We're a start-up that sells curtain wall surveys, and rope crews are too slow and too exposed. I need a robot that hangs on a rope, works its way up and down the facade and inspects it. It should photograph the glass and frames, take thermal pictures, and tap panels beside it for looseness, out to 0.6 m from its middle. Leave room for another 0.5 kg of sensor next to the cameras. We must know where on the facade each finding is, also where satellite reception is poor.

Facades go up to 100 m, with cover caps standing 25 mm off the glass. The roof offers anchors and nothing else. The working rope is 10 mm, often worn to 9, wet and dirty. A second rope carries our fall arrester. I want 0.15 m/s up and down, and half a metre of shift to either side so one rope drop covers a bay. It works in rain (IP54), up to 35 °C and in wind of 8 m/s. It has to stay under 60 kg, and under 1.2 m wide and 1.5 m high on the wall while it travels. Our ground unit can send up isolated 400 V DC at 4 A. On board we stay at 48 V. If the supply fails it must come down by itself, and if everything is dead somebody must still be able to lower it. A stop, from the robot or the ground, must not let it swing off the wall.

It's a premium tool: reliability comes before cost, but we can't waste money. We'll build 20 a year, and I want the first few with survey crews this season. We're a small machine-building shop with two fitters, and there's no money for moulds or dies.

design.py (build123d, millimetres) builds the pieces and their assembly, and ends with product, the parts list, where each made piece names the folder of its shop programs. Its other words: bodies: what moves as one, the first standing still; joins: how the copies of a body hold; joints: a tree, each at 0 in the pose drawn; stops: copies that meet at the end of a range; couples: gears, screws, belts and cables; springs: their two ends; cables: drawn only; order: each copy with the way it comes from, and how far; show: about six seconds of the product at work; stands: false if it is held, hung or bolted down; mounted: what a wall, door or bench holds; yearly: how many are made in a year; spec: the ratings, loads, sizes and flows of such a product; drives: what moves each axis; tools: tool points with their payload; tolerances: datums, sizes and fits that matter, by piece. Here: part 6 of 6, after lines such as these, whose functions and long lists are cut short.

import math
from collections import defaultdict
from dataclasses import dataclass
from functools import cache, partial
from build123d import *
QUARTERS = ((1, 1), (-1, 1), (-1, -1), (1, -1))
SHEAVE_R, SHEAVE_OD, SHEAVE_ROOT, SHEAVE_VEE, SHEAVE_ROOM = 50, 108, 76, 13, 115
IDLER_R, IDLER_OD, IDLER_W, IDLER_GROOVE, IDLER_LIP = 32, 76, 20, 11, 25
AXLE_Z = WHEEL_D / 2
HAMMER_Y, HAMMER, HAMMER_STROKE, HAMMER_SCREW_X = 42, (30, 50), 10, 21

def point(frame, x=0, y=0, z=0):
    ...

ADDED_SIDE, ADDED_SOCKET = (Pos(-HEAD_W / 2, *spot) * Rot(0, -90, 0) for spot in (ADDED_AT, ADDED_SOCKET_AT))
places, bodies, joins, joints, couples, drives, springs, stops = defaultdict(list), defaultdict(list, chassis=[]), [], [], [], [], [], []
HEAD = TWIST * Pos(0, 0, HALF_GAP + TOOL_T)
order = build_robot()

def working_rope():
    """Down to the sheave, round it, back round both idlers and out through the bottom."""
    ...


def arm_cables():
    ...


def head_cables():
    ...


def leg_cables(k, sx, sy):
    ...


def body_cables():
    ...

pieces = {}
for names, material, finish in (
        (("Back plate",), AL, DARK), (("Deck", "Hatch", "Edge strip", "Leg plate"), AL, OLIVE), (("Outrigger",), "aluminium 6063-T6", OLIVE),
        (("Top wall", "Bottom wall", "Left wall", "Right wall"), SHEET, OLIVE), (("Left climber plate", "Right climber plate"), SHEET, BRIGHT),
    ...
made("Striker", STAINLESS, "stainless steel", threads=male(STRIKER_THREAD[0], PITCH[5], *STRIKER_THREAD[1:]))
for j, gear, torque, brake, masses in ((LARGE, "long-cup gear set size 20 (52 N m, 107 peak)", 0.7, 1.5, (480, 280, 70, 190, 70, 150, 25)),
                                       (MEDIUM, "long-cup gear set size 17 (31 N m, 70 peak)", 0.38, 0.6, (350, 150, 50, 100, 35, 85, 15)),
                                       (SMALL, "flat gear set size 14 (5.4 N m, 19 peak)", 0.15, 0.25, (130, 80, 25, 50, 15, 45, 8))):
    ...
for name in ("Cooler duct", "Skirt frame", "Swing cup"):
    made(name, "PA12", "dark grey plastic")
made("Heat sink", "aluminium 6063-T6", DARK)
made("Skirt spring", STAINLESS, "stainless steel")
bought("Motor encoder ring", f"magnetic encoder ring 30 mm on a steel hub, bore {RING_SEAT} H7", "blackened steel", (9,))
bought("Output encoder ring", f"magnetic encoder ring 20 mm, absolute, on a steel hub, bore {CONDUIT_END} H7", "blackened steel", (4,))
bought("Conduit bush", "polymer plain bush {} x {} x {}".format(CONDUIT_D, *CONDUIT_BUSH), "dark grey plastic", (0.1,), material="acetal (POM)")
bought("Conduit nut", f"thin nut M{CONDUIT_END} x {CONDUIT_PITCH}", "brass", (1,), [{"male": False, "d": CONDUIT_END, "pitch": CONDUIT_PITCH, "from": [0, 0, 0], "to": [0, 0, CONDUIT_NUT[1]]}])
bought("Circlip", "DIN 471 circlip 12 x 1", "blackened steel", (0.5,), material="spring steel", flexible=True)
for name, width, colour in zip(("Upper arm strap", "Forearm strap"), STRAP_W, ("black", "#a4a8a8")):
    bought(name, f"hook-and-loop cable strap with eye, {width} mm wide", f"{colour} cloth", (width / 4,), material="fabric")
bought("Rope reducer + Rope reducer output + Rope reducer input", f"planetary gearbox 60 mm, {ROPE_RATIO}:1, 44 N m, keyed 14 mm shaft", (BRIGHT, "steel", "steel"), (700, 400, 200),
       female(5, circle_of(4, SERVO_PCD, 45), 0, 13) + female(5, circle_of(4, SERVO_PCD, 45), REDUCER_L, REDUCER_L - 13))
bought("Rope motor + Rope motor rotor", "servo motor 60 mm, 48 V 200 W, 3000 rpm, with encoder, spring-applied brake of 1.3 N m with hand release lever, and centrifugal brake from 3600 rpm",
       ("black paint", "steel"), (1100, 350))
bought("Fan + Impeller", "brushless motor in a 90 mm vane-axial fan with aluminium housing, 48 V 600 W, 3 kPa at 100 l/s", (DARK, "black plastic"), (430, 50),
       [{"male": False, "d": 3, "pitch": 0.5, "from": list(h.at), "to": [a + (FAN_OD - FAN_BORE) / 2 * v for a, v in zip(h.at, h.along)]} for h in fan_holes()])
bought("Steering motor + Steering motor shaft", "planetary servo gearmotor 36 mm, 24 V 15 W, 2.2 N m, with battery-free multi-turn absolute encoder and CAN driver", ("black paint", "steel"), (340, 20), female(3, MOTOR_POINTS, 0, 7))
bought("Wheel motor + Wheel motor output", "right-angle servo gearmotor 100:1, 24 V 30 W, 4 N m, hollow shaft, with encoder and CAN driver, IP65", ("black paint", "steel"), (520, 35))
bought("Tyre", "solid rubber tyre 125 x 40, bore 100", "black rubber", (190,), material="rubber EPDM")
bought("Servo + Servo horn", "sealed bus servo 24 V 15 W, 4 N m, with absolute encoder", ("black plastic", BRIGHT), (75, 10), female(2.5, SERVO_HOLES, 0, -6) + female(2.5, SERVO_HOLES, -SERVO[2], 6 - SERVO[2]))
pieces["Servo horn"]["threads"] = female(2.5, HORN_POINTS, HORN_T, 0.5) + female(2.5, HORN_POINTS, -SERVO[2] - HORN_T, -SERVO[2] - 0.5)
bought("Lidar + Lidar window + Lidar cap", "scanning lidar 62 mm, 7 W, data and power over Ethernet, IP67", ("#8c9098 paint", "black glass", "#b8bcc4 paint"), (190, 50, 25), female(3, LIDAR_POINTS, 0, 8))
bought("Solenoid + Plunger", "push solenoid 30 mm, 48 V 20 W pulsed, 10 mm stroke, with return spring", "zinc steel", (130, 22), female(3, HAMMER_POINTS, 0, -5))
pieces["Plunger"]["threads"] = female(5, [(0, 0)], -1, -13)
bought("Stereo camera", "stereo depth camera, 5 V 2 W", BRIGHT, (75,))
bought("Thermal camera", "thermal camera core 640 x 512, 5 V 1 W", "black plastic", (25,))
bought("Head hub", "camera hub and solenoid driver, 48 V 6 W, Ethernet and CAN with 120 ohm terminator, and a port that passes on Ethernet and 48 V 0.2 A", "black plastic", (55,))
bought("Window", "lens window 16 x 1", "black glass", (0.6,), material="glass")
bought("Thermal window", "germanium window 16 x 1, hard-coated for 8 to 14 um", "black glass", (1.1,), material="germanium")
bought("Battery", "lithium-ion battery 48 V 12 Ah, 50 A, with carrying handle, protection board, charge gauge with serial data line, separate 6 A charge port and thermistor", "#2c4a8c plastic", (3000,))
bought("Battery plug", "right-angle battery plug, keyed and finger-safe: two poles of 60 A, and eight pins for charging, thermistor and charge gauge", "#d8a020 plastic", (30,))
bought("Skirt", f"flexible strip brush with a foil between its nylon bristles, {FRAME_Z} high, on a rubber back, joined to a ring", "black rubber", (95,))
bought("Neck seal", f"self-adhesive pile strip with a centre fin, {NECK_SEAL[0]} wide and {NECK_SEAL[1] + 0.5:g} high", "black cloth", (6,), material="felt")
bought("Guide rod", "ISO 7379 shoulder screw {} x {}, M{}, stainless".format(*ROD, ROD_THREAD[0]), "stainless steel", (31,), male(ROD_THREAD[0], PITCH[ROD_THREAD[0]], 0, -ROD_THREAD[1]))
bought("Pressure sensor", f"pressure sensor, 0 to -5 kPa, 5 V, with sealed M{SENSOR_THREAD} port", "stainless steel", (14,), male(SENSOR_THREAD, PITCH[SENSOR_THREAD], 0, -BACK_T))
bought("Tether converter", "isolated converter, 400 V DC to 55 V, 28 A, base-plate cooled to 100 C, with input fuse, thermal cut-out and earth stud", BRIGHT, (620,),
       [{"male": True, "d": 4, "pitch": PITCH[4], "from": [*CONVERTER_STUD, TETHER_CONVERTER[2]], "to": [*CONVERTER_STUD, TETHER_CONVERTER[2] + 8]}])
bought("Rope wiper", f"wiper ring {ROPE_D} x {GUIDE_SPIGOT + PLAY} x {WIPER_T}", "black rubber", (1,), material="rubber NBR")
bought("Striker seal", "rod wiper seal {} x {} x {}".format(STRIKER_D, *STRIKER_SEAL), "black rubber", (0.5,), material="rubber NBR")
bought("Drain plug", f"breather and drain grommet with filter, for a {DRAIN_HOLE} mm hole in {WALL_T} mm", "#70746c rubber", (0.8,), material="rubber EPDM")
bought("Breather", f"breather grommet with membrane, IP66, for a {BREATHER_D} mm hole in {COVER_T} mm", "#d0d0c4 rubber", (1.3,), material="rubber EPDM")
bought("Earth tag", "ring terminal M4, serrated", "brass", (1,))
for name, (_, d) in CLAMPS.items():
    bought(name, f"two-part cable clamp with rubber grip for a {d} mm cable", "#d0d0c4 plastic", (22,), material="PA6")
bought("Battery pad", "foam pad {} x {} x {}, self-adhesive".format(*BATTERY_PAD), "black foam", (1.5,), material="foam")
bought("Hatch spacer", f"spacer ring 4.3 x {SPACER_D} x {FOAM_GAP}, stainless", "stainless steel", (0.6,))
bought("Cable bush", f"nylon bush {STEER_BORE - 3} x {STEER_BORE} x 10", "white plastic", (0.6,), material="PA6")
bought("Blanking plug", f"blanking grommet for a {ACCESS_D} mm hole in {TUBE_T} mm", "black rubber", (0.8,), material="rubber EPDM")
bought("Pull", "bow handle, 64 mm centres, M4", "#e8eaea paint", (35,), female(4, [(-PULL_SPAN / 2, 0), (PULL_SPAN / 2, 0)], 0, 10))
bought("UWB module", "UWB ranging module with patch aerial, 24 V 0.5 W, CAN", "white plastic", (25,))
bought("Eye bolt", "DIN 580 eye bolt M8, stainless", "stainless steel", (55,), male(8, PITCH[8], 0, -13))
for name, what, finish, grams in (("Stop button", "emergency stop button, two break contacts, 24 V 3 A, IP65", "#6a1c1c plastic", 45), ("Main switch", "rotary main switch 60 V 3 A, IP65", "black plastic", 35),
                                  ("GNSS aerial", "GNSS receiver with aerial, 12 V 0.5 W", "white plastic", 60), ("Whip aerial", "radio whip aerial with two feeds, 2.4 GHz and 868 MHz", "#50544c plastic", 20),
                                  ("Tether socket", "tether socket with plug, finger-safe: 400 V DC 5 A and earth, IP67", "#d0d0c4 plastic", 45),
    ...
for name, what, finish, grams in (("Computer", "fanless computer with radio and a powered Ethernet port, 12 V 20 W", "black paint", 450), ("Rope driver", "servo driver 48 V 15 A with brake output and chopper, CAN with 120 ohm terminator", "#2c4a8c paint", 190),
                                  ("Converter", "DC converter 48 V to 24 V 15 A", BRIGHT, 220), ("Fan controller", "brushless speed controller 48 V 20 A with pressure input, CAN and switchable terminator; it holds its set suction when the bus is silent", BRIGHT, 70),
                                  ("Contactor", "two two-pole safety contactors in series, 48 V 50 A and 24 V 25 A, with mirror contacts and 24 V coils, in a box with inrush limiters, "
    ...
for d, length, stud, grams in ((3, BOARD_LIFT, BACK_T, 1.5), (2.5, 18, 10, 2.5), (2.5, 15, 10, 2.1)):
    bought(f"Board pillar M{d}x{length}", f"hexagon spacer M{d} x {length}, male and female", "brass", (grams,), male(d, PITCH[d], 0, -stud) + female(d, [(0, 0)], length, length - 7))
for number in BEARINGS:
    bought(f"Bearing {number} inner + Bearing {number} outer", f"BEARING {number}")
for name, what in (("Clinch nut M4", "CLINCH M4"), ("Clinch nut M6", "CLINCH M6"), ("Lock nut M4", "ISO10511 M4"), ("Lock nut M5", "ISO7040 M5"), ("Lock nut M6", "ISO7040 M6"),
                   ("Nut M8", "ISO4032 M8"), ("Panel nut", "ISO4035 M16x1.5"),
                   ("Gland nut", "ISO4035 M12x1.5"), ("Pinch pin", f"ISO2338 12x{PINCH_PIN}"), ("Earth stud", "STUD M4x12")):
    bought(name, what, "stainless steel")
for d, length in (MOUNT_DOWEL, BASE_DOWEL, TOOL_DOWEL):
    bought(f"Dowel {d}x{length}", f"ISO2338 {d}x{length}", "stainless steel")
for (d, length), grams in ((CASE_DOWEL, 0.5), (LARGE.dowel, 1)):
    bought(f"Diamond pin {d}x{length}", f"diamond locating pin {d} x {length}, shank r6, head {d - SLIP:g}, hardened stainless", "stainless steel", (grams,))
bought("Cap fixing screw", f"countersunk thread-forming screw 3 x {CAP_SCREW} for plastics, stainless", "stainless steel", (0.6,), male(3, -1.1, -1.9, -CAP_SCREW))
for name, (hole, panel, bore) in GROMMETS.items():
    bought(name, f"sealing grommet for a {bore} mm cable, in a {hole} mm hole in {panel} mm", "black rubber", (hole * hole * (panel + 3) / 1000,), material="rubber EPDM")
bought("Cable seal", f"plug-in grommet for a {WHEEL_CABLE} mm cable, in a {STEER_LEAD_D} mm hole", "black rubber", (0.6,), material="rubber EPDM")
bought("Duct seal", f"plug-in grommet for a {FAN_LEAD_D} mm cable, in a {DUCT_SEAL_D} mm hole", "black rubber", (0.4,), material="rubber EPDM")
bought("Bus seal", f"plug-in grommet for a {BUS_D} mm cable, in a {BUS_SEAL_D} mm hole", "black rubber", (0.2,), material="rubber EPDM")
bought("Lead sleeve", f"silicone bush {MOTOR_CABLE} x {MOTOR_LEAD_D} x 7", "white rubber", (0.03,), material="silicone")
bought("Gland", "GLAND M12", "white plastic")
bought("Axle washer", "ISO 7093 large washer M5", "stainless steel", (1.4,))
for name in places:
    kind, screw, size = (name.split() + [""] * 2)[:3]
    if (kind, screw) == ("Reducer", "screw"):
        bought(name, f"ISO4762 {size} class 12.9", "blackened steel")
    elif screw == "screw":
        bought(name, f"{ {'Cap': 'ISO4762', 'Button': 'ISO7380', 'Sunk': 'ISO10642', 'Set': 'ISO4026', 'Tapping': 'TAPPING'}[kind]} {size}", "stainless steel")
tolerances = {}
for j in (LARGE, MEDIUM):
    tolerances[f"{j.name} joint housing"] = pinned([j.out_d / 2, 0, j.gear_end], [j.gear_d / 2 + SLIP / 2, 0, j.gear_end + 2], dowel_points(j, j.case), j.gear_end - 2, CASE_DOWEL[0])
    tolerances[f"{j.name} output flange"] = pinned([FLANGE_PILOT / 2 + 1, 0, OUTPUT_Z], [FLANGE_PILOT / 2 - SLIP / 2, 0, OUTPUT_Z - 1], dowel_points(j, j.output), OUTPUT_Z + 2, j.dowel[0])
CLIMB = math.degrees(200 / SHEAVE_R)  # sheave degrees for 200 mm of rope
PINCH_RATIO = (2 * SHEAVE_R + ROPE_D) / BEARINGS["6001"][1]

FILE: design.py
ROLLING = {f"wheel {k}": sx * math.degrees(200 / AXLE_Z) for k, (sx, _) in enumerate(QUARTERS, 1)}
STEERING = [f"steering {k}" for k in range(1, 5)]

product = {
    "name": "Facade climbing inspection robot",
    "yearly": 20,
    "pieces": pieces,
    "bodies": dict(bodies),
    "joins": joins,  # screws in metal also get threadlocker, and the seams of sheets, covers and arm a sealant that doesn't set; neither is listed
    "joints": joints,
    "couples": couples,
    "drives": drives,
    "springs": springs,
    "stops": stops,
    "tolerances": tolerances,
    "tools": [{"on": "Head case-1", "at": point(HEAD * ADDED_SIDE), "payload_kg": 0.5}],  # on top of the head's own 1.4 kg
    # 400 V DC, 4 A: an isolated, earth-watched ground unit feeds the tether converter.
    # Earth: from the tether to a stud of its own in the deck; from a second stud to the top wall and to the converter's case, and on to the back plate.
    # 48 V: the tether converter (55 V, 28 A, fused 30) and the battery (fused 40) meet in the fuse block, on 2 x 6 mm2, each through an ideal diode, so nothing flows
    #   back into the pack. Only the charger fills it, with 3 A (0.25 C, fused 5), through its charge port and only between 0 and 45 C.
    #   The main board reads the pack's charge gauge; at half charge the controller brings the robot down, and below it no climb starts.
    #   The main switch works the block's relay, behind which lies everything else: the 24 V converter (10 A), two fan controllers (12.5 A each on 1.5 mm2, fused 15),
    #   and through both contactors the rope driver (15 A; motor, brake, encoder, braking resistor) and the arm's bus (4 A).
    #   Fans at full (1,200 W), climber or arm (150) and electronics (50) stay under the tether's 1,500 W, and the charger takes what is left;
    #   the battery takes the peaks, and alone it runs all for 20 minutes, or 240 m of descent.
    # Arm bus, 48 V and CAN: from board to board through the six conduits to the head hub (cameras, microphone, solenoid, and 0.2 A for the added sensor's socket).
    #   At shoulder and tilt it comes in by the socket on the board's rim, and the one on the back stays free.
    #   Each driver board runs its motor (2.5 A peak) and its brake, and reads both encoder rings. The cameras' data go to the ground station by the pale cable outside the arm.
    # 24 V, 15 A: converter to the main board; through the second pole of both contactors (11 A peak of their 25) to the mast's servos (1.2 A, fused 2) and to each leg
    #   (1.8 A, as it steers and rolls in turn, fused 3): steering motor, and on to wheel motor and UWB module.
    # 12 V, 3 A: main board to GNSS receiver and computer, which feeds and reads the lidar by its own Ethernet cable. 3.3 V: controller, inertial unit, barometer and CAN.
    # CAN: three lines, each with 120 ohm at both ends; main board and joint boards run on crystals. Arm, 1 Mbit/s: main board, six joints, head hub.
    #   Body, 500 kbit/s: rope driver, main board, left and right fan controller. Legs, 500 kbit/s, 10 m: out to each wheel and back, from leg to leg; the UWB spurs are 0.3 m.
    # Stop: two channels, each through one contact of the stop button, one of the ground crew's radio stop, one contactor's coil and one transistor. With either open,
    #   climber, arm, legs and mast are dead and all brakes hold. The controller reads both mirror contacts and the legs' supply, and doesn't restart on a welded contact.
    #   The fans run on through a stop or a reset, each held to its suction by its chamber's pressure sensor, so the robot stays on the wall.
    # Descent: without the tether it comes down on its battery, under the radio stop. Without any power the ring on the right wall lifts the rope motor's brake,
    #   and the centrifugal brake lets it down at 0.25 m/s.
    "cables": [working_rope(), *body_cables(), *[wire for k, quarter in enumerate(QUARTERS, 1) for wire in leg_cables(k, *quarter)], *arm_cables(), *head_cables()],
    "order": order,
    "show": [
        {"move": {"sheave": CLIMB, "idler 1": -CLIMB * SHEAVE_R / IDLER_R, "idler 2": -CLIMB * SHEAVE_R / IDLER_R, "pinch roller": -CLIMB * PINCH_RATIO,
                  **ROLLING, "right fan": 1440, "left fan": 1440, "pan": 60, "nod": 30}, "seconds": 1.2},
        {"move": {**dict.fromkeys(STEERING, 90), "shoulder": 77, "elbow": 92.5, "roll": -90, "tilt": 2.5, "pan": -60, "nod": -35}, "seconds": 1.8},
        {"move": {"hammer": HAMMER_STROKE}, "seconds": 0.2},
        {"move": {"hammer": 0}, "seconds": 0.2},
        {"move": {"swing": 14, "twist": 20}, "seconds": 0.7},
        {"move": {"hammer": HAMMER_STROKE}, "seconds": 0.2},
        {"move": {"hammer": 0}, "seconds": 0.2},
        {"move": {**dict.fromkeys(STEERING, 0), "shoulder": 20, "elbow": 30, "roll": 0, "tilt": 40, "twist": 0, "swing": -60, "pan": 0, "nod": 0}, "seconds": 1.8},
    ],
    "stands": False,
    "mounted": ["Rope guide-1", "Left climber plate-1", "Right climber plate-1"],
    "spec": {"grams": 48000, "volts": 48, "ip": 54},
}
